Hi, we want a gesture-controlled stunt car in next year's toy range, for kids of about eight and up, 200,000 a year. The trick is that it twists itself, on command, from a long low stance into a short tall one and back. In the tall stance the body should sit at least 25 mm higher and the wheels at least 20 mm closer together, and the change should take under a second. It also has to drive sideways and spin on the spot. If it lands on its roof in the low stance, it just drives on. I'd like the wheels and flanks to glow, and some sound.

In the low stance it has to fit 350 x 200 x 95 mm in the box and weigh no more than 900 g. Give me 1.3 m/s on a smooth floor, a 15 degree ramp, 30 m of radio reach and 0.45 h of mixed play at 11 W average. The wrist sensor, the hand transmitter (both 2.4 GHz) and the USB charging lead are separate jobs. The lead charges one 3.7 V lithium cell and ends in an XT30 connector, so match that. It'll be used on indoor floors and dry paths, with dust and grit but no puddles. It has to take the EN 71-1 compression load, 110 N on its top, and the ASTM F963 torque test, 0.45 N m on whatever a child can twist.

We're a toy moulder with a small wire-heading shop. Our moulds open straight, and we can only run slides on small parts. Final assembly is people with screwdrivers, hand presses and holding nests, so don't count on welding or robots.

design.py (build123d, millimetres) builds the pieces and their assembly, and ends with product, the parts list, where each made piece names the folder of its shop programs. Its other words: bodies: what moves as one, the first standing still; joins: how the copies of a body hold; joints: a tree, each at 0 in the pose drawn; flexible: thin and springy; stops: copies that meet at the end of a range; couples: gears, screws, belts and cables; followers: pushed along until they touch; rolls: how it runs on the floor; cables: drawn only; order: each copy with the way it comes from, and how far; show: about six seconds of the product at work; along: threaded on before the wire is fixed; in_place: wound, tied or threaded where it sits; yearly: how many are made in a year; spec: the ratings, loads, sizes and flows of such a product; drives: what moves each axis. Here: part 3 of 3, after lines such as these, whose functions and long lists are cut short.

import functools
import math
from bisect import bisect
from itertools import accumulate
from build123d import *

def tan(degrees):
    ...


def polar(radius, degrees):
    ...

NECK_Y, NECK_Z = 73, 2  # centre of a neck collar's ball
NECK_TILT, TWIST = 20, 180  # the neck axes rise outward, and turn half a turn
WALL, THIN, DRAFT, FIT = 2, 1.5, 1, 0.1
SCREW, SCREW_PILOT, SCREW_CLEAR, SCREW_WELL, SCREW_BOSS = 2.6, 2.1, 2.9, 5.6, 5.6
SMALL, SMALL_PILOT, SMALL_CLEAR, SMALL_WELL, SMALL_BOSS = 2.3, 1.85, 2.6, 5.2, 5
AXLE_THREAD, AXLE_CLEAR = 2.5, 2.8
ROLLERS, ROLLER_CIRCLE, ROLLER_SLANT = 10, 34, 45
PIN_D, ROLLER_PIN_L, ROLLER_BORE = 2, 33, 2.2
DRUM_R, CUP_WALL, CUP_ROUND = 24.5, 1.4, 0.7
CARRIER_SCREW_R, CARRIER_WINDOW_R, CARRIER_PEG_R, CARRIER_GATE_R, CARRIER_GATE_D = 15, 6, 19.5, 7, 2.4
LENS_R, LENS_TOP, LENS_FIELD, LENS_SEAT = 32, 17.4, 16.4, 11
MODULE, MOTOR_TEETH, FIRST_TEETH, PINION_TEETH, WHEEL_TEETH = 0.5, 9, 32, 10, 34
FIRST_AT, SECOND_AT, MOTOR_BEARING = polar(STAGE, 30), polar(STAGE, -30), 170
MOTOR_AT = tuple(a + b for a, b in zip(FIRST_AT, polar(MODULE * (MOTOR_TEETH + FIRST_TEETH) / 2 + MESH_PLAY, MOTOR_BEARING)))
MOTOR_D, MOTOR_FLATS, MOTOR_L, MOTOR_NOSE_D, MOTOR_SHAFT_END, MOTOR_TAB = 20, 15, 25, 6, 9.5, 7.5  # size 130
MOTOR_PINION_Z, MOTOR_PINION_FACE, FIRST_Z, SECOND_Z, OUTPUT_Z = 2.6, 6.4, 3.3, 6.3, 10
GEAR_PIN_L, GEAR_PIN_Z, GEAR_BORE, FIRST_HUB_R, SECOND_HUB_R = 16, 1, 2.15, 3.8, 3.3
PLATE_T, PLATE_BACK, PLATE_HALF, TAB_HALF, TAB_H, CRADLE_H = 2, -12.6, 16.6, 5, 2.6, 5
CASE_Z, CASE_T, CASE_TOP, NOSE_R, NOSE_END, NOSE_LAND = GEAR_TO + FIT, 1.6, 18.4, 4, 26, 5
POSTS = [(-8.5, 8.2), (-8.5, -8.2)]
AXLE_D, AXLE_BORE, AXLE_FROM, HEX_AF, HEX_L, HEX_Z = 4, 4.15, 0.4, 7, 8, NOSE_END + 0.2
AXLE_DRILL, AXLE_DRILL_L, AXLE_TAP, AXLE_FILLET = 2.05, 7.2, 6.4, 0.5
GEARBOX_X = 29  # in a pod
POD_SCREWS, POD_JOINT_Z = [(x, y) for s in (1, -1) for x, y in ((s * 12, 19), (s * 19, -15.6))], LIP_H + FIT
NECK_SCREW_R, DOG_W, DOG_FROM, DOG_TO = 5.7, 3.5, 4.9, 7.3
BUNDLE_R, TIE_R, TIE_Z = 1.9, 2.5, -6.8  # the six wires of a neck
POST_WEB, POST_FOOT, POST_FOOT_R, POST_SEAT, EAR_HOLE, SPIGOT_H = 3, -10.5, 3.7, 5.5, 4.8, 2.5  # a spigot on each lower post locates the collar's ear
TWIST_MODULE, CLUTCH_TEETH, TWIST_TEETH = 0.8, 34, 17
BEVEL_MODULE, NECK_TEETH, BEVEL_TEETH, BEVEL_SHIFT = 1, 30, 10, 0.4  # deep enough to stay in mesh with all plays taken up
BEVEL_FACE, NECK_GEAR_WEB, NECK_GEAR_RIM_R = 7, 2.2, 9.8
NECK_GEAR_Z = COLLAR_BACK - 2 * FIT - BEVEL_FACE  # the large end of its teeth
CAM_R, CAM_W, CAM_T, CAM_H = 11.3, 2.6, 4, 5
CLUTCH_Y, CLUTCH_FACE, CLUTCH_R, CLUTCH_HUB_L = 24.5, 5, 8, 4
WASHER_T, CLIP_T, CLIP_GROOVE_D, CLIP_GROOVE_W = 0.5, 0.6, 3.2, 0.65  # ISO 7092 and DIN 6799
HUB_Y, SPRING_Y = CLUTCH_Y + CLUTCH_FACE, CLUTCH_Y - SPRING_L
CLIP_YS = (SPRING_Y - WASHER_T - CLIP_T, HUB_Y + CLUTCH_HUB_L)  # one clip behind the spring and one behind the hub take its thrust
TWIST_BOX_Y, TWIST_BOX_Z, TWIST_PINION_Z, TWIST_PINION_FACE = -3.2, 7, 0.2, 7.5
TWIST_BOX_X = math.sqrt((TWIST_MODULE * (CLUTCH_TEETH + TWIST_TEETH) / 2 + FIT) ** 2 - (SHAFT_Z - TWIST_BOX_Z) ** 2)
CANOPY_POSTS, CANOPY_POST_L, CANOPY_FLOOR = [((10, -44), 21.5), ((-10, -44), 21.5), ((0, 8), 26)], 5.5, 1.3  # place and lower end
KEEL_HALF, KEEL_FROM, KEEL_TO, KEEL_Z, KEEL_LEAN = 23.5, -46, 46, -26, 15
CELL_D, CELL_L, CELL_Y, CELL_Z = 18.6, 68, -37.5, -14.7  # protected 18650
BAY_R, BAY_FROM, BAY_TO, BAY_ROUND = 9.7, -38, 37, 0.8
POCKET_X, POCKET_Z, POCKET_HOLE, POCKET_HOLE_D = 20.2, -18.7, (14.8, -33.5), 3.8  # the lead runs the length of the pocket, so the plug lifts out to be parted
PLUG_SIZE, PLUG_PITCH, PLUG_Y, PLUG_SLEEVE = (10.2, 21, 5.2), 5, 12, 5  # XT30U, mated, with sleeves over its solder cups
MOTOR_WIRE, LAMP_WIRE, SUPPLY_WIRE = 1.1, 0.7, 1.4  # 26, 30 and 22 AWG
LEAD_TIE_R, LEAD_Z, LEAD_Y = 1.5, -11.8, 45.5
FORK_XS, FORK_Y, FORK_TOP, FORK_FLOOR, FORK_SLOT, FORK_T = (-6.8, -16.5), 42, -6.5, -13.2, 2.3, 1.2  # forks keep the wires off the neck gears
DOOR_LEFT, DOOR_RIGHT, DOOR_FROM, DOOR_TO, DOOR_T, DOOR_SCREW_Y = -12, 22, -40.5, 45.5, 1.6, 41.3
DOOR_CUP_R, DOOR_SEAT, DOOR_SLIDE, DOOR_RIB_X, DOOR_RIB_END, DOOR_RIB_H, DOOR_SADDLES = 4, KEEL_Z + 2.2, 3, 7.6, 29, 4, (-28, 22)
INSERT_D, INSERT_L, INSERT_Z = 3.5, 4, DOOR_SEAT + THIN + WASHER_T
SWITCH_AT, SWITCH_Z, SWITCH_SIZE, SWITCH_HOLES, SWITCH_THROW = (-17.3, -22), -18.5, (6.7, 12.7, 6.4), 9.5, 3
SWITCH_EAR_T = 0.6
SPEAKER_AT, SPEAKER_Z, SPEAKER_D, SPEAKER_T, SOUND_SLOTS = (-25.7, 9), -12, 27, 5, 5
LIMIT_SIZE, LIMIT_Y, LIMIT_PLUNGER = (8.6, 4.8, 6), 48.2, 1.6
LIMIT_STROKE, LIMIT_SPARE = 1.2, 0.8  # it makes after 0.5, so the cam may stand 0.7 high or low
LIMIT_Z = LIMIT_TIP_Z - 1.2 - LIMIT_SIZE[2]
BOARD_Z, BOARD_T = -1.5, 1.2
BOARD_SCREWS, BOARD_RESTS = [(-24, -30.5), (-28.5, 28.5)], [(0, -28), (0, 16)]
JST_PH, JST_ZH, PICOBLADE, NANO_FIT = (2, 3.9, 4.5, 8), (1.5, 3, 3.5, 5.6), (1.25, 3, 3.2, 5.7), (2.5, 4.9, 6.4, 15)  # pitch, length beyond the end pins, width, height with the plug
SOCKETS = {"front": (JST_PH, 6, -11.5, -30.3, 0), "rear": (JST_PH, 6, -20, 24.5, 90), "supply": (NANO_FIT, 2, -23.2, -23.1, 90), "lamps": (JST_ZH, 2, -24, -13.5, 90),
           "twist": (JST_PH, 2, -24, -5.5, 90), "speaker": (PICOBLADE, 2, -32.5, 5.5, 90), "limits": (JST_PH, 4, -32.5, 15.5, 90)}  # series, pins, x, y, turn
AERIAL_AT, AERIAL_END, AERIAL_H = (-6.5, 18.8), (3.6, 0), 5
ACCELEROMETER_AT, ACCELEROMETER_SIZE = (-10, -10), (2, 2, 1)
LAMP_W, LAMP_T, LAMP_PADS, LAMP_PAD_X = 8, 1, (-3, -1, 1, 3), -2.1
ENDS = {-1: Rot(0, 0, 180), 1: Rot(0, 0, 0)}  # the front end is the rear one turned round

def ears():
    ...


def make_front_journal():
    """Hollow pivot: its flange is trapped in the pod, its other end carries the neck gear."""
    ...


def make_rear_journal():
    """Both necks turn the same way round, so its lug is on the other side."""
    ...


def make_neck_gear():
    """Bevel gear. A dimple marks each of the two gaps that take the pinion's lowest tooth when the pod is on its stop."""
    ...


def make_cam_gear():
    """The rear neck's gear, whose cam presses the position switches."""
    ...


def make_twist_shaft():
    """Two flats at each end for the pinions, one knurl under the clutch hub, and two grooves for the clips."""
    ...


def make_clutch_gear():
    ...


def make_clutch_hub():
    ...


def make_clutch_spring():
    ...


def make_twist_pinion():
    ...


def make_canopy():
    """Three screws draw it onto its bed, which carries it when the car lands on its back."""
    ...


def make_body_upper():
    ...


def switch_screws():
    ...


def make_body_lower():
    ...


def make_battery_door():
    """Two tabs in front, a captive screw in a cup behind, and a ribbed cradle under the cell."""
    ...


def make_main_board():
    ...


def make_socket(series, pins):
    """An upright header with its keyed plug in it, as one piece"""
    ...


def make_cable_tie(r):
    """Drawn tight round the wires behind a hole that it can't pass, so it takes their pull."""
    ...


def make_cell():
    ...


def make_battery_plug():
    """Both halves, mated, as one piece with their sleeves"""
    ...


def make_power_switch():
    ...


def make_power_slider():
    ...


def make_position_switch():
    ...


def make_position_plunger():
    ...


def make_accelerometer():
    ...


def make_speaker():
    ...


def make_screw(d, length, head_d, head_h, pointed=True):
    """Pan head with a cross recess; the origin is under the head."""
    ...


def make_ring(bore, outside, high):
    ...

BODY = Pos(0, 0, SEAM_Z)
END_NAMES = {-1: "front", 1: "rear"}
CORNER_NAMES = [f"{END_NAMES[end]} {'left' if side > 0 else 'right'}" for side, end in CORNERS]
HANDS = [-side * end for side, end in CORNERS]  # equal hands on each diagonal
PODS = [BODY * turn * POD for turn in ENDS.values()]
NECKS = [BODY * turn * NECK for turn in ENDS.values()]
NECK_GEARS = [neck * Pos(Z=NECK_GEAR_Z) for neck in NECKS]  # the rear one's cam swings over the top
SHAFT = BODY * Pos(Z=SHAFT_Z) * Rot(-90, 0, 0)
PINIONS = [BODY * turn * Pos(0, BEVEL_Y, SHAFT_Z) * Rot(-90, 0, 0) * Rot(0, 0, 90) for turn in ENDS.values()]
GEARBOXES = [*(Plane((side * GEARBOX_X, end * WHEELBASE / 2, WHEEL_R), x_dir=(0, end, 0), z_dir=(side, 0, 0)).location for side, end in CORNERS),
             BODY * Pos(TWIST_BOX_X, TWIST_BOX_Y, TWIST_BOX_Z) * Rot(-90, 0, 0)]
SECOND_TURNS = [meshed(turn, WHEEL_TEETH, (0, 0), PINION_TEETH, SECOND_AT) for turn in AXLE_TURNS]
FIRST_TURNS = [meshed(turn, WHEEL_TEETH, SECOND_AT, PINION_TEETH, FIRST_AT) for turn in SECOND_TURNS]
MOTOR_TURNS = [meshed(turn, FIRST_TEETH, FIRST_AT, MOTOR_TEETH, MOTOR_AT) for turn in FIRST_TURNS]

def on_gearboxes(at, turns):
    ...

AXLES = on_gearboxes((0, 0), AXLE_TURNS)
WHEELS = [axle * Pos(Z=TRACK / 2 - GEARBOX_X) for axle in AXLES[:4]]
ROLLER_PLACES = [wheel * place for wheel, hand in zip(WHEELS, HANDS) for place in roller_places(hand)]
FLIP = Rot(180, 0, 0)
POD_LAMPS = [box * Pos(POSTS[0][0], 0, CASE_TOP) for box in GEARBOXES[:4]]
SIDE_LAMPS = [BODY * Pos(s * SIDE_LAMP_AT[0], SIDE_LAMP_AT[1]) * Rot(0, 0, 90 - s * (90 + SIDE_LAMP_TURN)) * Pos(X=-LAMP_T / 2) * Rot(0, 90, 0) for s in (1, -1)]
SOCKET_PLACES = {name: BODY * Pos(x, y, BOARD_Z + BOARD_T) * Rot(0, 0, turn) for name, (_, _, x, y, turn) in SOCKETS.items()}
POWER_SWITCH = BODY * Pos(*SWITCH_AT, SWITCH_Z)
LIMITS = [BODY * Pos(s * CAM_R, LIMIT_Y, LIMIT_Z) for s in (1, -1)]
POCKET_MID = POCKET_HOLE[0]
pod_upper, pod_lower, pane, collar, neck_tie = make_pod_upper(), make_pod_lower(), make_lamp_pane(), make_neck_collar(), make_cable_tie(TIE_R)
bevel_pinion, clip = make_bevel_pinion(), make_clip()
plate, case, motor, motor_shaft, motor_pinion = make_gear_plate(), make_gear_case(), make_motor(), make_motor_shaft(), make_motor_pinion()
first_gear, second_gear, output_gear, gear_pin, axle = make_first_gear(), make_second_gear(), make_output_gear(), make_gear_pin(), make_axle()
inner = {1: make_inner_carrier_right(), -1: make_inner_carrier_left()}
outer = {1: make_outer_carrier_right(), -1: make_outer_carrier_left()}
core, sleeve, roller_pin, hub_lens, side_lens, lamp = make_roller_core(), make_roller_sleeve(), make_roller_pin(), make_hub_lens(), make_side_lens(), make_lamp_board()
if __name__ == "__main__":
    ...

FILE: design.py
    sockets, limit, plunger = {pins: make_socket(JST_PH, pins) for pins in (2, 4, 6)}, make_position_switch(), make_position_plunger()
    shell_screw, post_screw, wheel_screw = make_screw(SCREW, 8, 4.9, 2.1), make_screw(SCREW, 14, 4.9, 2.1), make_screw(AXLE_THREAD, 25, 5, 2.1, False)
    gear_screw, short_screw, machine_screw = make_screw(SMALL, 10, 4.4, 1.9), make_screw(SMALL, 6, 4.4, 1.9), make_screw(AXLE_THREAD, 6, 5, 2.1, False)
    assembly = Compound(children=[
        BODY * make_body_lower(),  # Lower body shell-1
        BODY * make_body_upper(),  # Upper body shell-1
        BODY * make_canopy(),  # Canopy-1
        BODY * make_battery_door(),  # Battery door-1
        *[BODY * Rot(0, turn, 0) * side_lens for turn in (0, 180)],  # Side lens
        *[neck * collar for neck in NECKS],  # Neck collar
        NECKS[0] * make_front_journal(),  # Front journal-1
        NECKS[1] * make_rear_journal(),  # Rear journal-1
        *[neck * Pos(Z=TIE_Z) * neck_tie for neck in NECKS],  # Cable tie
        BODY * Pos(*POCKET_HOLE, POCKET_Z + THIN) * Rot(0, 0, 180) * make_cable_tie(LEAD_TIE_R),  # Lead tie-1
        NECK_GEARS[0] * make_neck_gear(),  # Neck gear-1
        NECK_GEARS[1] * make_cam_gear(),  # Cam gear-1
        *[pod * pod_lower for pod in PODS],  # Lower pod shell
        *[pod * pod_upper for pod in PODS],  # Upper pod shell
        *[box * pane for box in GEARBOXES[:4]],  # Lamp pane
        SHAFT * make_twist_shaft(),  # Twist shaft-1
        *[place * bevel_pinion for place in PINIONS],  # Bevel pinion
        SHAFT * Pos(Z=CLUTCH_Y) * make_clutch_gear(),  # Clutch gear-1
        SHAFT * Pos(Z=HUB_Y) * make_clutch_hub(),  # Clutch hub-1
        SHAFT * Pos(Z=SPRING_Y) * make_clutch_spring(),  # Clutch spring-1
        SHAFT * Pos(Z=SPRING_Y - WASHER_T) * make_ring(4.3, 8, WASHER_T),  # Washer-1
        *[SHAFT * Pos(Z=y) * clip for y in CLIP_YS],  # Clip
        AXLES[4] * Pos(Z=HEX_Z) * make_twist_pinion(),  # Twist pinion-1
        AXLES[4] * Pos(Z=HEX_Z + HEX_L + THIN) * machine_screw,  # Pinion screw-1
        *[box * plate for box in GEARBOXES],  # Gear plate
        *[box * case for box in GEARBOXES],  # Gear case
        *[box * Pos(*MOTOR_AT) * motor for box in GEARBOXES],  # Motor
        *[place * motor_shaft for place in on_gearboxes(MOTOR_AT, MOTOR_TURNS)],  # Motor shaft
        *[place * motor_pinion for place in on_gearboxes(MOTOR_AT, MOTOR_TURNS)],  # Motor pinion
        *[place * first_gear for place in on_gearboxes(FIRST_AT, FIRST_TURNS)],  # First gear
        *[place * second_gear for place in on_gearboxes(SECOND_AT, SECOND_TURNS)],  # Second gear
        *[place * output_gear for place in AXLES],  # Output gear
        *[place * axle for place in AXLES],  # Axle
        *[box * Pos(*at, GEAR_PIN_Z) * gear_pin for box in GEARBOXES for at in (FIRST_AT, SECOND_AT)],  # Gear pin
        *[box * Pos(*at, CASE_TOP + LAMP_T * (k < 4)) * gear_screw for k, box in enumerate(GEARBOXES) for at in POSTS],  # Gear screw
        *[place * Pos(s * NECK_SCREW_R, 0, BEVEL_FACE - NECK_GEAR_WEB) * FLIP * gear_screw for place in NECK_GEARS for s in (1, -1)],  # Gear screw
        *[wheel * FLIP * inner[1] for wheel, hand in zip(WHEELS, HANDS) if hand > 0],  # Inner carrier RH
        *[wheel * FLIP * inner[-1] for wheel, hand in zip(WHEELS, HANDS) if hand < 0],  # Inner carrier LH
        *[wheel * outer[1] for wheel, hand in zip(WHEELS, HANDS) if hand > 0],  # Outer carrier RH
        *[wheel * outer[-1] for wheel, hand in zip(WHEELS, HANDS) if hand < 0],  # Outer carrier LH
        *[place * core for place in ROLLER_PLACES],  # Roller core
        *[place * sleeve for place in ROLLER_PLACES],  # Roller sleeve
        *[place * Pos(Z=-ROLLER_PIN_L / 2) * roller_pin for place in ROLLER_PLACES],  # Roller pin
        *[wheel * hub_lens for wheel in WHEELS],  # Hub lens
        *[wheel * Pos(Z=LENS_SEAT) * wheel_screw for wheel in WHEELS],  # Wheel screw
        *[wheel * FLIP * Pos(*polar(CARRIER_SCREW_R, turn), CUP_WALL) * shell_screw for wheel in WHEELS for turn in (0, 120, 240)],  # Shell screw
        *[pod * Pos(*at, POD_JOINT_Z - WALL) * FLIP * shell_screw for pod in PODS for at in POD_SCREWS],  # Shell screw
        BODY * Pos(0, DOOR_SCREW_Y, DOOR_SEAT) * FLIP * machine_screw,  # Door screw-1
        BODY * Pos(0, DOOR_SCREW_Y, INSERT_Z - WASHER_T) * make_ring(AXLE_THREAD, 5.5, WASHER_T),  # Retaining washer-1
        BODY * Pos(0, DOOR_SCREW_Y, INSERT_Z) * FLIP * make_ring(AXLE_THREAD, INSERT_D, -INSERT_L),  # Door insert-1
        *[BODY * turn * Pos(*at, -POST_SEAT) * FLIP * post_screw for turn in ENDS.values() for at in ears()],  # Post screw
        *[BODY * Pos(*at, z - CANOPY_FLOOR) * FLIP * short_screw for at, z in CANOPY_POSTS],  # Short screw
        *[BODY * Pos(*at, BOARD_Z + BOARD_T) * short_screw for at in BOARD_SCREWS],  # Short screw
        *[BODY * Pos(*at, SWITCH_Z + SWITCH_EAR_T) * short_screw for at in switch_screws()],  # Short screw
        BODY * Pos(Z=BOARD_Z) * make_main_board(),  # Main board-1
        BODY * Pos(*ACCELEROMETER_AT, BOARD_Z + BOARD_T) * make_accelerometer(),  # Accelerometer-1
        *[place * lamp for place in POD_LAMPS + SIDE_LAMPS],  # Lamp board
        *[SOCKET_PLACES[name] * sockets[6] for name in ("front", "rear")],  # Neck plug
        SOCKET_PLACES["twist"] * sockets[2],  # Lead plug-1
        SOCKET_PLACES["lamps"] * make_socket(JST_ZH, 2),  # Lamp plug-1
        SOCKET_PLACES["speaker"] * make_socket(PICOBLADE, 2),  # Speaker plug-1
        SOCKET_PLACES["supply"] * make_socket(NANO_FIT, 2),  # Supply plug-1
        SOCKET_PLACES["limits"] * sockets[4],  # Switch plug-1
        BODY * Pos(0, CELL_Y, CELL_Z) * Rot(-90, 0, 0) * make_cell(),  # Cell-1
        BODY * Pos(POCKET_MID, PLUG_Y, KEEL_Z + DOOR_T) * make_battery_plug(),  # Battery plug-1
        POWER_SWITCH * make_power_switch(),  # Power switch-1
        POWER_SWITCH * Pos(Y=-SWITCH_THROW / 2) * make_power_slider(),  # Power slider-1
        *[place * limit for place in LIMITS],  # Position switch
        *[place * Pos(Z=lift) * plunger for place, lift in zip(LIMITS, (0, LIMIT_STROKE))],  # Position plunger
        BODY * Pos(*SPEAKER_AT, SPEAKER_Z) * make_speaker(),  # Speaker-1
    ])


# ================================================================ the product
def point(place, *at):
    return [round(v, 3) for v in (place * Pos(*at)).position] if at else [round(v, 3) for v in place.position]


def way(place, sign=1):
    return [round(sign * v, 6) for v in place.z_axis.direction]


def copies(name, first, count=1):
    return [f"{name}-{k}" for k in range(first, first + count)]


def put(names, source=None, travel=0):
    names = [names] if isinstance(names, str) else names
    return {"put": names, "from": source, "travel": travel} if source else {"put": names}


def hinge(name, on, place, **more):
    return {"name": name, "type": "hinge", "on": on, "moves": name, "at": point(place), "axis": way(place), **more}


UP, DOWN = [0, 0, 1], [0, 0, -1]
bodies = {"body": []}
joins, joints, stops, couples, drives, gearbox_steps, pod_steps, wheel_steps, tyres = [], [], [], [], [], [], [], [], []

for k, (name, neck) in enumerate(zip(END_NAMES.values(), NECKS), 1):
    journal, gear, panes = f"{name.capitalize()} journal-1", ("Neck gear-1", "Cam gear-1")[k - 1], copies("Lamp pane", 2 * k - 1, 2)
    bodies[f"{name} pod"] = [f"Lower pod shell-{k}", f"Upper pod shell-{k}", journal, f"Cable tie-{k}", gear, *panes, *copies("Gear screw", 9 + 2 * k, 2), *copies("Shell screw", 9 + 4 * k, 4)]
    joints.append({"name": f"{name} neck", "type": "hinge", "on": "body", "moves": f"{name} pod", "at": point(neck), "axis": way(neck, 1 if k == 1 else -1), "range": [0, TWIST],
                   "lifted": True})
    stops += [{"joint": f"{name} neck", "at": at, "between": [journal, f"Neck collar-{k}"]} for at in (0, TWIST)]
    # The tie is closed round the six leads on the bench and drawn into the journal with them. Their crimped ends, each of its own colour, go into the plug after the gear is on.
    pod_steps += [{"group": f"{name} journal", "steps": [put(journal), put(f"Cable tie-{k}", way(neck), 34)]},
                  {"group": f"{name} pod", "steps": [
                      put(f"Lower pod shell-{k}"), put(f"@gearbox {2 * k - 1}", UP, 30), put(f"@gearbox {2 * k}", UP, 30), put(panes, UP, 24), put(f"@{name} journal", UP, 20),
                      put(f"Upper pod shell-{k}", UP, 30), put(copies("Shell screw", 9 + 4 * k, 4), DOWN, 40),
                      put(f"Neck collar-{k}", way(neck, -1), 35), put(gear, way(neck, -1), 8), put(copies("Gear screw", 9 + 2 * k, 2), way(neck, -1), 16)]}]

bodies["twist shaft"] = ["Twist shaft-1", "Clutch gear-1", "Clutch hub-1", "Clutch spring-1", "Washer-1", *copies("Bevel pinion", 1, 2), *copies("Clip", 1, 2)]
joints.append(hinge("twist shaft", "body", SHAFT))
joins += [["Twist shaft-1", name, "press"] for name in ("Bevel pinion-1", "Bevel pinion-2", "Clutch hub-1")]
couples += [{"follows": "twist shaft", "drive": "front neck", "ratio": NECK_TEETH / BEVEL_TEETH, "between": ["Bevel pinion-1", "Neck gear-1"]},
            {"follows": "rear neck", "drive": "twist shaft", "ratio": BEVEL_TEETH / NECK_TEETH, "between": ["Cam gear-1", "Bevel pinion-2"]},
            {"follows": "twist axle", "drive": "twist shaft", "ratio": -CLUTCH_TEETH / TWIST_TEETH, "between": ["Twist pinion-1", "Clutch gear-1"]}]

for k, (name, box) in enumerate(zip([*CORNER_NAMES, "twist"], GEARBOXES), 1):
    host, output = (f"{name.split()[0]} pod", f"{name} wheel") if k < 5 else ("body", "twist axle")
    pins, screws, lamps = copies("Gear pin", 2 * k - 1, 2), copies("Gear screw", 2 * k - 1, 2), copies("Lamp board", k, k < 5)
    bodies[host] += [f"Gear plate-{k}", f"Gear case-{k}", f"Motor-{k}", *pins, *screws, *lamps]
    bodies.update({output: [f"Axle-{k}", f"Output gear-{k}"], f"{name} second gear": [f"Second gear-{k}"], f"{name} first gear": [f"First gear-{k}"], f"{name} rotor": [f"Motor shaft-{k}", f"Motor pinion-{k}"]})
    joints += [hinge(output, host, box * Pos(Z=CASE_Z)), hinge(f"{name} second gear", host, box * Pos(*SECOND_AT, SECOND_Z)), hinge(f"{name} first gear", host, box * Pos(*FIRST_AT, FIRST_Z)), hinge(f"{name} rotor", host, box * Pos(*MOTOR_AT))]
    joins += [[f"Axle-{k}", f"Output gear-{k}", "press"], [f"Motor shaft-{k}", f"Motor pinion-{k}", "press"], *([pin, f"Gear plate-{k}", "press"] for pin in pins)]
    couples += [{"follows": f"{name} second gear", "drive": output, "ratio": -WHEEL_TEETH / PINION_TEETH, "between": [f"Second gear-{k}", f"Output gear-{k}"]},
                {"follows": f"{name} first gear", "drive": f"{name} second gear", "ratio": -WHEEL_TEETH / PINION_TEETH, "between": [f"First gear-{k}", f"Second gear-{k}"]},
                {"follows": f"{name} rotor", "drive": f"{name} first gear", "ratio": -FIRST_TEETH / MOTOR_TEETH, "between": [f"Motor pinion-{k}", f"First gear-{k}"]}]
    # The motor gives 15,000 rpm free and 2.2 mN m/A above its idle 0.15 A: 1 mN m at its rated 0.6 A and 2.1 at the wheels' limit of 1.1 A.
    # Each stage passes 90%, and the clutch limits the twist.
    drives.append({"joint": output if k < 5 else "front neck", "by": [f"Motor-{k}", f"Motor shaft-{k}"], "brake": False,
                   **({"rated": 0.029, "peak": 0.062, "speed": 2190} if k < 5 else {"rated": 0.14, "peak": 0.3, "speed": 365})})
    out, back = way(box), way(box, -1)
    gearbox_steps += [
        {"group": f"motor {k}", "steps": [put([f"Motor-{k}", f"Motor shaft-{k}"]), put(f"Motor pinion-{k}", out, 10)]},
        {"group": f"case {k}", "steps": [put(f"Gear case-{k}"), put(f"Axle-{k}", out, 28), put(f"Output gear-{k}", back, 16)]},
        {"group": f"gearbox {k}", "steps": [put(f"Gear plate-{k}"), put(pins, out, 16), put(f"First gear-{k}", out, 16), put(f"Second gear-{k}", out, 16), put(f"@case {k}", out, 20),
                                            *(put(lamp_, out, 18) for lamp_ in lamps), put(screws, out, 26), put(f"@motor {k}", back, 16),
                                            *([put("Twist pinion-1", out, 10), put("Pinion screw-1", out, 8)] if k == 5 else [])]}]
bodies["twist axle"] += ["Twist pinion-1", "Pinion screw-1"]

for k, (name, wheel, hand) in enumerate(zip(CORNER_NAMES, WHEELS, HANDS), 1):
    inside, outside = (f"{which} carrier {'RH' if hand > 0 else 'LH'}-{(k + 1) // 2}" for which in ("Inner", "Outer"))
    numbers, screws = range(ROLLERS * (k - 1) + 1, ROLLERS * k + 1), copies("Shell screw", 3 * k - 2, 3)
    bodies[f"{name} wheel"] += [inside, outside, f"Hub lens-{k}", f"Wheel screw-{k}", *screws, *copies("Roller pin", numbers[0], ROLLERS)]
    tyres.append([f"{name} wheel", *copies("Roller sleeve", numbers[0], ROLLERS)])
    for n in numbers:
        bodies[f"roller {n}"] = [f"Roller core-{n}", f"Roller sleeve-{n}"]
        joints.append(hinge(f"roller {n}", f"{name} wheel", ROLLER_PLACES[n - 1]))
        joins.append([f"Roller sleeve-{n}", f"Roller core-{n}", "overmould"])
        # The sleeve is moulded over its core, and not pushed on
        wheel_steps.append({"group": f"roller {n}", "steps": [put(f"Roller core-{n}"), put(f"Roller sleeve-{n}", way(ROLLER_PLACES[n - 1]), 26), put(f"Roller pin-{n}", way(ROLLER_PLACES[n - 1]), 31)]})
    wheel_steps += [{"group": f"wheel {k}", "steps": [put(inside), put([f"@roller {n}" for n in numbers], way(wheel), 32), put(outside, way(wheel), 24), put(screws, way(wheel, -1), 24)]},
                    put(f"@wheel {k}", way(wheel), 20), put(f"Hub lens-{k}", way(wheel), 10), put(f"Wheel screw-{k}", way(wheel), 34)]

bodies.update({"power slider": ["Power slider-1"], "flat plunger": ["Position plunger-1"], "raised plunger": ["Position plunger-2"]})
joints += [{"name": "power", "type": "slide", "on": "body", "moves": "power slider", "at": point(POWER_SWITCH), "axis": [0, 1, 0], "range": [0, SWITCH_THROW], "holds_by": ["Power switch-1", "Power slider-1"]},
           {"name": "flat switch", "type": "slide", "on": "body", "moves": "flat plunger", "at": point(LIMITS[0], 0, 0, LIMIT_SIZE[2]), "axis": UP, "range": [-LIMIT_SPARE, LIMIT_STROKE]},
           {"name": "raised switch", "type": "slide", "on": "body", "moves": "raised plunger", "at": point(LIMITS[1], 0, 0, LIMIT_SIZE[2]), "axis": UP, "range": [-LIMIT_STROKE - LIMIT_SPARE, 0]}]
PLUGS = [*copies("Neck plug", 1, 2), "Lead plug-1", "Lamp plug-1", "Speaker plug-1", "Supply plug-1", "Switch plug-1"]
joins += [*([plug, "Main board-1", "solder"] for plug in PLUGS), ["Speaker-1", "Lower body shell-1", "glue"], *([switch, "Lower body shell-1", "glue"] for switch in copies("Position switch", 1, 2))]
joins.append(["Door insert-1", "Lower body shell-1", "press"])  # melted in with a hot punch
joins.append(["Accelerometer-1", "Main board-1", "solder"])


def wire(d, colour, corners):
    """A wire through the corners (body, point), bent round each of them."""
    radius, through = 3.3 * d, []
    points = [Vector(p) for _, p in corners]
    ways = [(b - a).normalized() for a, b in zip(points, points[1:])]
    for k, (body, _) in enumerate(corners):
        before, after = ways[max(k - 1, 0)], ways[min(k, len(ways) - 1)]
        reach = radius * tan(before.get_angle(after) / 2)
        for spot, heading in [(points[k] - before * reach, before), (points[k] + after * reach, after)][:1 + (reach > 0.01)]:
            through.append([body, [round(v, 2) for v in spot], [round(v, 4) for v in heading]])
    return {"d": d, "finish": f"{colour} plastic", "through": through}


def on(body, place, *spots):
    return [(body, point(place, *spot)) for spot in spots]


def inboard(*spots):
    return on("body", BODY, *spots)


def into_plug(name, pin, height):
    """Down into one pin of a plug on the main board, from that height above the seam."""
    (pitch, *_, top), pins = SOCKETS[name][:2]
    x = pitch * (pin - (pins - 1) / 2)
    return on("body", SOCKET_PLACES[name], (x, 0, height - BOARD_Z - BOARD_T), (x, 0, top))


cables = []  # the wires are drawn taut; those of a neck lie 3 longer in its bore, which takes up the half turn
for k, (end, name) in enumerate(END_NAMES.items()):
    pod, body, neck = PODS[k], f"{name} pod", NECKS[k]
    tab_x, tab_z, near, far = GEARBOX_X - MOTOR_L - 2.5, MOTOR_AT[1], MOTOR_AT[0] - MOTOR_TAB, MOTOR_AT[0] + MOTOR_TAB
    pad_x, pad_y, past = GEARBOX_X + CASE_TOP, POSTS[0][0] + LAMP_PAD_X, PLATE_BACK - 0.6
    to_lamp = lambda s, pad, y, z: [(s * pad_x, pad_y, pad), (s * (GEARBOX_X + 10), past, pad), (s * (GEARBOX_X - 1), past, -s * z), (s * 22, y, -s * z)]
    leads = [(MOTOR_WIRE, "red", -60, [(tab_x, near, tab_z)]), (MOTOR_WIRE, "black", 0, [(tab_x, far, tab_z), (0.8, 0, 10.5)]),
             (MOTOR_WIRE, "blue", 180, [(-tab_x, near, -tab_z), (-tab_x, -11, 9)]), (MOTOR_WIRE, "green", 120, [(-tab_x, far, -tab_z), (0, 2, -5), (0, -10, 10)]),
             (LAMP_WIRE, "white", 60, [*to_lamp(-1, LAMP_PADS[2], -9, 2.8), (-3, -8, 7)]), (LAMP_WIRE, "yellow", 240, [*to_lamp(-1, LAMP_PADS[3], -9, 4), (-6, -8, 10)])]
    for n, (d, colour, turn, spots) in enumerate(leads):
        x, y = polar(BUNDLE_R, turn)
        lane = FORK_Y - math.copysign(MOTOR_WIRE / 2, end * x)  # two abreast and three deep in the forks
        z, rise, high = NECK_Z + (lane - NECK_Y) * tan(NECK_TILT) - y / polar(1, NECK_TILT)[0], FORK_XS[1] - 5.6 - 0.7 * y, 15.2 - 1.2 * end * (n - 2.5)
        to_board = [(end * x, end * lane, z), (rise, end * lane, z), (rise, end * (lane - 2), high)]
        cables.append(wire(d, colour, [*on(body, pod, *spots), *on(body, neck, (x, y, 27), (x, y, TIE_Z)), *on("body", neck, (x, y, NECK_GEAR_Z)), *inboard(*to_board), *into_plug(name, n, high)]))
    for colour, pad, z in (("yellow", 0, 1), ("white", 1, 2.2)):  # on from one lamp board to the other
        cables.append(wire(LAMP_WIRE, colour, on(body, pod, *to_lamp(-1, LAMP_PADS[pad], -9, z), (-8, -11.5, z), (8, -11.5, -z), *to_lamp(1, LAMP_PADS[pad], -9, z)[::-1])))

TERMINAL_Z, PIN_Z, PLUG_REACH = SWITCH_Z + SWITCH_SIZE[2] + 1.2, KEEL_Z + DOOR_T + PLUG_SIZE[2] / 2, PLUG_SIZE[1] / 2 + PLUG_SLEEVE
for colour, s in (("red", 1), ("black", -1)):
    n, pin_x, lead_x = (1 + s) // 2, POCKET_MID + s * PLUG_PITCH / 2, POCKET_MID + 0.72 * s
    z, turn_y = PIN_Z + s * SUPPLY_WIRE / 2, BAY_TO - 1.3
    cables.append(wire(SUPPLY_WIRE, colour, inboard((3, CELL_Y + CELL_L, z + 1.5), (3, turn_y, z + 1.5), (pin_x, turn_y, z), (pin_x, PLUG_Y + PLUG_REACH, z))))
    z = LEAD_Z - s * SUPPLY_WIRE / 2
    from_bay = [(pin_x, PLUG_Y - PLUG_REACH, PIN_Z), (lead_x, POCKET_HOLE[1], PIN_Z), (lead_x, POCKET_HOLE[1], LEAD_Z + 2.8), (lead_x, -LEAD_Y, z)]
    onward = (inboard((-13, -LEAD_Y, z), (-13, -35, z), (-13.5, -28, TERMINAL_Z), (SWITCH_AT[0] + 1.3, SWITCH_AT[1], TERMINAL_Z)) if s > 0 else
              [*inboard((-23, -LEAD_Y, z), (-18, -44, 20.5)), *into_plug("supply", 1, 20.5)])
    cables.append(wire(SUPPLY_WIRE, colour, [*inboard(*from_bay), *onward]))
    tab = (TWIST_BOX_X + MOTOR_AT[0] + s * MOTOR_TAB, TWIST_BOX_Y - MOTOR_L - 2.4)
    cables.append(wire(MOTOR_WIRE, colour, [*inboard((*tab, TWIST_BOX_Z - MOTOR_AT[1]), (*tab, 20 + s)), *into_plug("twist", n, 20 + s)]))
    cables.append(wire(LAMP_WIRE, colour, [*inboard((-30.5 + s, -1, SPEAKER_Z + 2.5), (-30.5 + s, -1, 12 + s)), *into_plug("speaker", n, 12 + s)]))
    pad = lambda side, number: [*on("body", SIDE_LAMPS[side], (LAMP_PAD_X, LAMP_PADS[number], 0), (LAMP_PAD_X, LAMP_PADS[number], -2.6), (-13 - 5 * (number < 2) - s, LAMP_PADS[number], -2.6))]
    cables.append(wire(LAMP_WIRE, "yellow" if s > 0 else "white", [*pad(1, 2 + n), *into_plug("lamps", n, 13 + s)]))
    cables.append(wire(LAMP_WIRE, "yellow" if s > 0 else "white", [*pad(1, 1 - n), *pad(0, 1 - n)[::-1]]))
cables.append(wire(SUPPLY_WIRE, "red", [*inboard((SWITCH_AT[0], SWITCH_AT[1] - 4.8, TERMINAL_Z), (-19.5, -36, TERMINAL_Z), (-20.5, -36, 19.5)), *into_plug("supply", 0, 19.5)]))
for n, x in enumerate(s * CAM_R + t * 2.5 for s in (1, -1) for t in (1, -1)):
    y, z = LIMIT_Y - LIMIT_SIZE[1] / 2 - 1, LIMIT_Z + LIMIT_SIZE[2] - 1.5
    lane, low, rise, high = FORK_Y - 0.4 + 0.8 * (n % 2), z - LAMP_WIRE * (n < 2), FORK_XS[1] - 8.2 - 0.8 * (n < 2), 14.5 - 0.9 * n
    cables.append(wire(LAMP_WIRE, "green", [*inboard((x, y, z), (x, lane, low), (rise, lane, low), (rise - 1, lane - 4, high)), *into_plug("limits", n, high)]))
# A quarter-wave aerial, bent low over the board; its far end is soldered to a blind pad.
cables.append(wire(LAMP_WIRE, "white", inboard(*((*at, BOARD_Z + BOARD_T + z) for at, z in ((AERIAL_AT, 0), (AERIAL_AT, AERIAL_H), (AERIAL_END, AERIAL_H), (AERIAL_END, 0))))))

BLUE, BLACK, WHITE = "#1dbbe9 plastic", "#111216 plastic", "#f0eff5 plastic"


def made(folder, material, finish, **more):
    return {"folder": folder, "material": material, "finish": finish, **more}


def unit(name, finish, material, grams):
    return {"bought": name, "finish": finish, "material": material, "grams": grams}


MOTOR, SLIDE_SWITCH, DETECTOR = "brushed DC motor size 130, 3.7 V 2 A stall, with knurled shaft and 100 nF suppressor", "slide switch 6 A with detent", "plunger detector switch 0.1 A, 2 mm travel"
product = {
    "name": "Gesture-controlled twisting stunt car",
    "yearly": 200000,
    "pieces": {
        "Lower body shell": made("body_lower", "ABS", BLUE), "Upper body shell": made("body_upper", "ABS", BLUE),
        "Canopy": made("canopy", "ABS", BLACK), "Battery door": made("battery_door", "ABS", BLUE), "Side lens": made("side_lens", "PC", "#fff4fb plastic"),
        "Neck collar": made("neck_collar", "ABS", BLUE), "Neck gear": made("neck_gear", "acetal (POM)", WHITE), "Cam gear": made("cam_gear", "acetal (POM)", WHITE),
        "Front journal": made("front_journal", "acetal (POM)", BLACK), "Rear journal": made("rear_journal", "acetal (POM)", BLACK),
        "Lower pod shell": made("pod_lower", "ABS", BLACK), "Upper pod shell": made("pod_upper", "ABS", BLACK), "Lamp pane": made("lamp_pane", "PC", "clear"),
        "Twist shaft": made("twist_shaft", "cold-heading steel C10C", "zinc steel"), "Bevel pinion": made("bevel_pinion", "PA6", WHITE),
        "Clutch gear": made("clutch_gear", "acetal (POM)", WHITE), "Clutch hub": made("clutch_hub", "PA6", WHITE), "Clutch spring": made("clutch_spring", "spring steel", "steel"),
        "Twist pinion": made("twist_pinion", "PA6", WHITE),
        "Gear plate": made("gear_plate", "acetal (POM)", "grey plastic"), "Gear case": made("gear_case", "acetal (POM)", BLACK),
        "Motor pinion": made("motor_pinion", "PA6", WHITE), "First gear": made("first_gear", "acetal (POM)", WHITE), "Second gear": made("second_gear", "PA6", WHITE),
        "Output gear": made("output_gear", "acetal (POM)", WHITE), "Gear pin": made("gear_pin", "cold-heading steel C10C", "zinc steel"),
        "Axle": made("axle", "bolt steel 23MnB4", "zinc steel", threads=[{"male": False, "d": AXLE_THREAD, "pitch": 0.45, "from": [0, 0, HEX_Z + HEX_L], "to": [0, 0, HEX_Z + HEX_L - AXLE_TAP]}]),
        "Inner carrier RH": made("inner_carrier_right", "PC", "#2e2640 plastic"), "Inner carrier LH": made("inner_carrier_left", "PC", "#2e2640 plastic"),
        "Outer carrier RH": made("outer_carrier_right", "PC", "#2e2640 plastic"), "Outer carrier LH": made("outer_carrier_left", "PC", "#2e2640 plastic"),
        "Roller core": made("roller_core", "acetal (POM)", WHITE), "Roller sleeve": made("roller_sleeve", "TPE", "#25c2ea plastic"),
        "Roller pin": made("roller_pin", "cold-heading steel C10C", "zinc steel"), "Hub lens": made("hub_lens", "PC", "#e3b4f2 plastic"),
        "Main board": made("main_board", "FR4", "green plastic"), "Lamp board": made("lamp_board", "FR4", "white plastic"),
        "Motor": unit(MOTOR, "zinc steel", "steel", 16), "Motor shaft": unit(MOTOR, "steel", "steel", 0.9),
        "Cell": unit("protected lithium-ion cell 18650, 3.7 V 1500 mAh, with 8 A protection board and thermistor", "#2c6fd1 plastic", "steel", 40),
        "Battery plug": unit("XT30U 2-pin plug and socket 15 A", "yellow plastic", "PA6", 2),
        "Neck plug": unit("JST PH 6-pin header and plug 2 A", WHITE, "PA6", 0.5), "Lead plug": unit("JST PH 2-pin header and plug 2 A", WHITE, "PA6", 0.2),
        "Lamp plug": unit("JST ZH 2-pin header and plug 1 A", WHITE, "PA6", 0.1), "Speaker plug": unit("Molex PicoBlade 2-pin header and plug 1 A", WHITE, "PA6", 0.1),
        "Switch plug": unit("JST PH 4-pin header and plug 2 A", WHITE, "PA6", 0.4), "Supply plug": unit("Molex Nano-Fit 2-pin header and plug 6.5 A", BLACK, "PA6", 0.6),
        "Power switch": unit(SLIDE_SWITCH, "zinc steel", "steel", 1.6), "Power slider": unit(SLIDE_SWITCH, BLACK, "PA6", 0.2),
        "Position switch": unit(DETECTOR, BLACK, "PA6", 0.3), "Position plunger": unit(DETECTOR, "red plastic", "PA6", 0.02),
        "Cable tie": {**unit("cable tie 2.5 x 100, cut short", WHITE, "PA6", 0.06), "flexible": True}, "Lead tie": unit("cable tie 2.5 x 100, cut short", WHITE, "PA6", 0.05),
        "Speaker": unit("speaker 27 mm 8 ohm 1 W", "zinc steel", "steel", 4),
        "Accelerometer": unit("3-axis accelerometer LIS2DH12, 2 x 2 x 1 mm", BLACK, "PA6", 0.01),
        "Shell screw": {"bought": "TAPPING 2.6x8"}, "Post screw": {"bought": "TAPPING 2.6x14"}, "Gear screw": {"bought": "TAPPING 2.3x10"}, "Short screw": {"bought": "TAPPING 2.3x6"},
        "Wheel screw": {"bought": "ISO7045 M2.5x25 with nylon locking patch"}, "Pinion screw": {"bought": "ISO7045 M2.5x6 with nylon locking patch"},
        "Door screw": {"bought": "ISO7045 M2.5x6"}, "Door insert": {"bought": "INSERT M2.5x4"}, "Retaining washer": unit("retaining washer for M2.5, 5.5 x 0.5", WHITE, "PA6", 0.01),
        "Washer": unit("small washer ISO 7092, 4.3 x 8 x 0.5", "zinc steel", "steel", 0.14), "Clip": {"bought": "DIN6799 3.2"},
    },
    "bodies": bodies,
    "joins": joins,
    "joints": joints,
    "couples": couples,
    "drives": drives,
    "stops": stops,
    "followers": [{"joint": f"{name} switch", "between": [f"Position plunger-{k}", "Cam gear-1"], "toward": 1} for k, name in enumerate(("flat", "raised"), 1)],
    "rolls": {"along": [0, -1, 0], "wheels": tyres},  # it also runs sideways and spins, by turning its wheels against each other
    # Rail VBAT: cell, 3.7 V, 3 A mean and 5.9 A with every motor at its limit -> battery plug -> power switch (the only stop) -> J1 -> resettable fuse -> three DRV8411 and the lamps.
    # Rail +3V: regulator U2, 3 V, 20 mA -> radio microcontroller U1 with its wire aerial, and accelerometer U6.
    # Way up: U1 reads U6 with the position switches, and reverses all four wheels while the pods are upside down.
    # Front motors: U3 -> J2 -> four wires through the front neck. Rear motors: U5 -> J3 -> four wires through the rear neck. A shunt limits each to 1.1 A, in a stall or a reversal.
    # Twist motor: U4 bridge A, limited to 1.3 A -> J4. Speaker: U4 bridge B -> J5. Position switches: J7 -> two inputs of U1.
    # Stall cut-out: U1 reads the five shunts in turn on one analog input, and stops a motor that has stood at its limit for a second.
    # Lamps: Q1, 0.15 A -> two wires through each neck, and J6 for the side lamps; each pair of boards is looped through.
    # The wrist controller, the hand transmitter and the USB charging lead, which takes the cell's plug, are devices of their own and are left out
    "cables": cables,
    "order": [
        *gearbox_steps, *pod_steps,
        {"group": "shaft", "steps": [put("Twist shaft-1"), put("Clip-1", [-1, 0, 0], 8), put("Washer-1", way(SHAFT), 40), put("Clutch spring-1", way(SHAFT), 40), put("Clutch gear-1", way(SHAFT), 32),
                                     put("Clutch hub-1", way(SHAFT), 26), put("Clip-2", [-1, 0, 0], 8), put("Bevel pinion-1", way(SHAFT, -1), 16), put("Bevel pinion-2", way(SHAFT), 16)]},
        {"group": "twist drive", "steps": [put("@gearbox 5"), put("@shaft", way(SHAFT), 12)]},
        {"group": "board", "steps": [put("Main board-1"), put("Accelerometer-1", UP, 5), put(PLUGS, UP, 5)]},
        {"group": "top", "steps": [put("Upper body shell-1"), put("Canopy-1", UP, 20), put(copies("Short screw", 1, 3), DOWN, 40)]},
        put("Lower body shell-1"), put("Door insert-1", DOWN, 12), {"put": ["Lead tie-1"], "in_place": "tied"},
        put(["Power switch-1", "Power slider-1"], UP, 40), put(copies("Short screw", 6, 2), UP, 40), put("Speaker-1", UP, 30),
        *(put([f"Position switch-{k}", f"Position plunger-{k}"], UP, 35) for k in (1, 2)), put(copies("Lamp board", 5, 2), UP, 20),
        put("@board", UP, 20), put(copies("Short screw", 4, 2), UP, 22),
        # From here a nest holds the shell and both pods, level and on their stops, and is open under the four posts; a second holds the gearbox and the shaft in mesh.
        put("@front pod", UP, 45), put("@rear pod", UP, 45), put("@twist drive", UP, 32),
        put(copies("Side lens", 1, 2), UP, 35), put("@top", UP, 35), put(copies("Post screw", 1, 4), DOWN, 36),
        put("Cell-1", DOWN, 25), put("Battery plug-1", DOWN, 15),
        # The washer is pushed onto the screw behind the door, and the three are swung in as one
        put("Retaining washer-1", DOWN, 8), {"put": ["Battery door-1"], "path": [[0, DOOR_SLIDE, 0], [0, 0, -10]]}, put("Door screw-1", DOWN, 10),
        *wheel_steps],
    "show": [{"light": True, "seconds": 0.3}, {"move": {"roll": 260}, "seconds": 1.5}, {"move": {"front neck": TWIST}, "seconds": 1.5},
             {"move": {"front neck": 0}, "seconds": 1.5}, {"move": {"roll": 0}, "seconds": 1.5}],
    "spec": {"size": [177, 310, 82], "grams": 750, "volts": 3.7, "watts": 11, "run_hours": 0.45,
             "loads": [{"on": "Canopy-1", "newtons": 110, "way": DOWN},  # the compression load of EN 71-1
                       {"joint": "front neck", "newton_metres": 0.45}]},  # the torque test of ASTM F963; the bevel teeth bear 1.8 between the pods
}
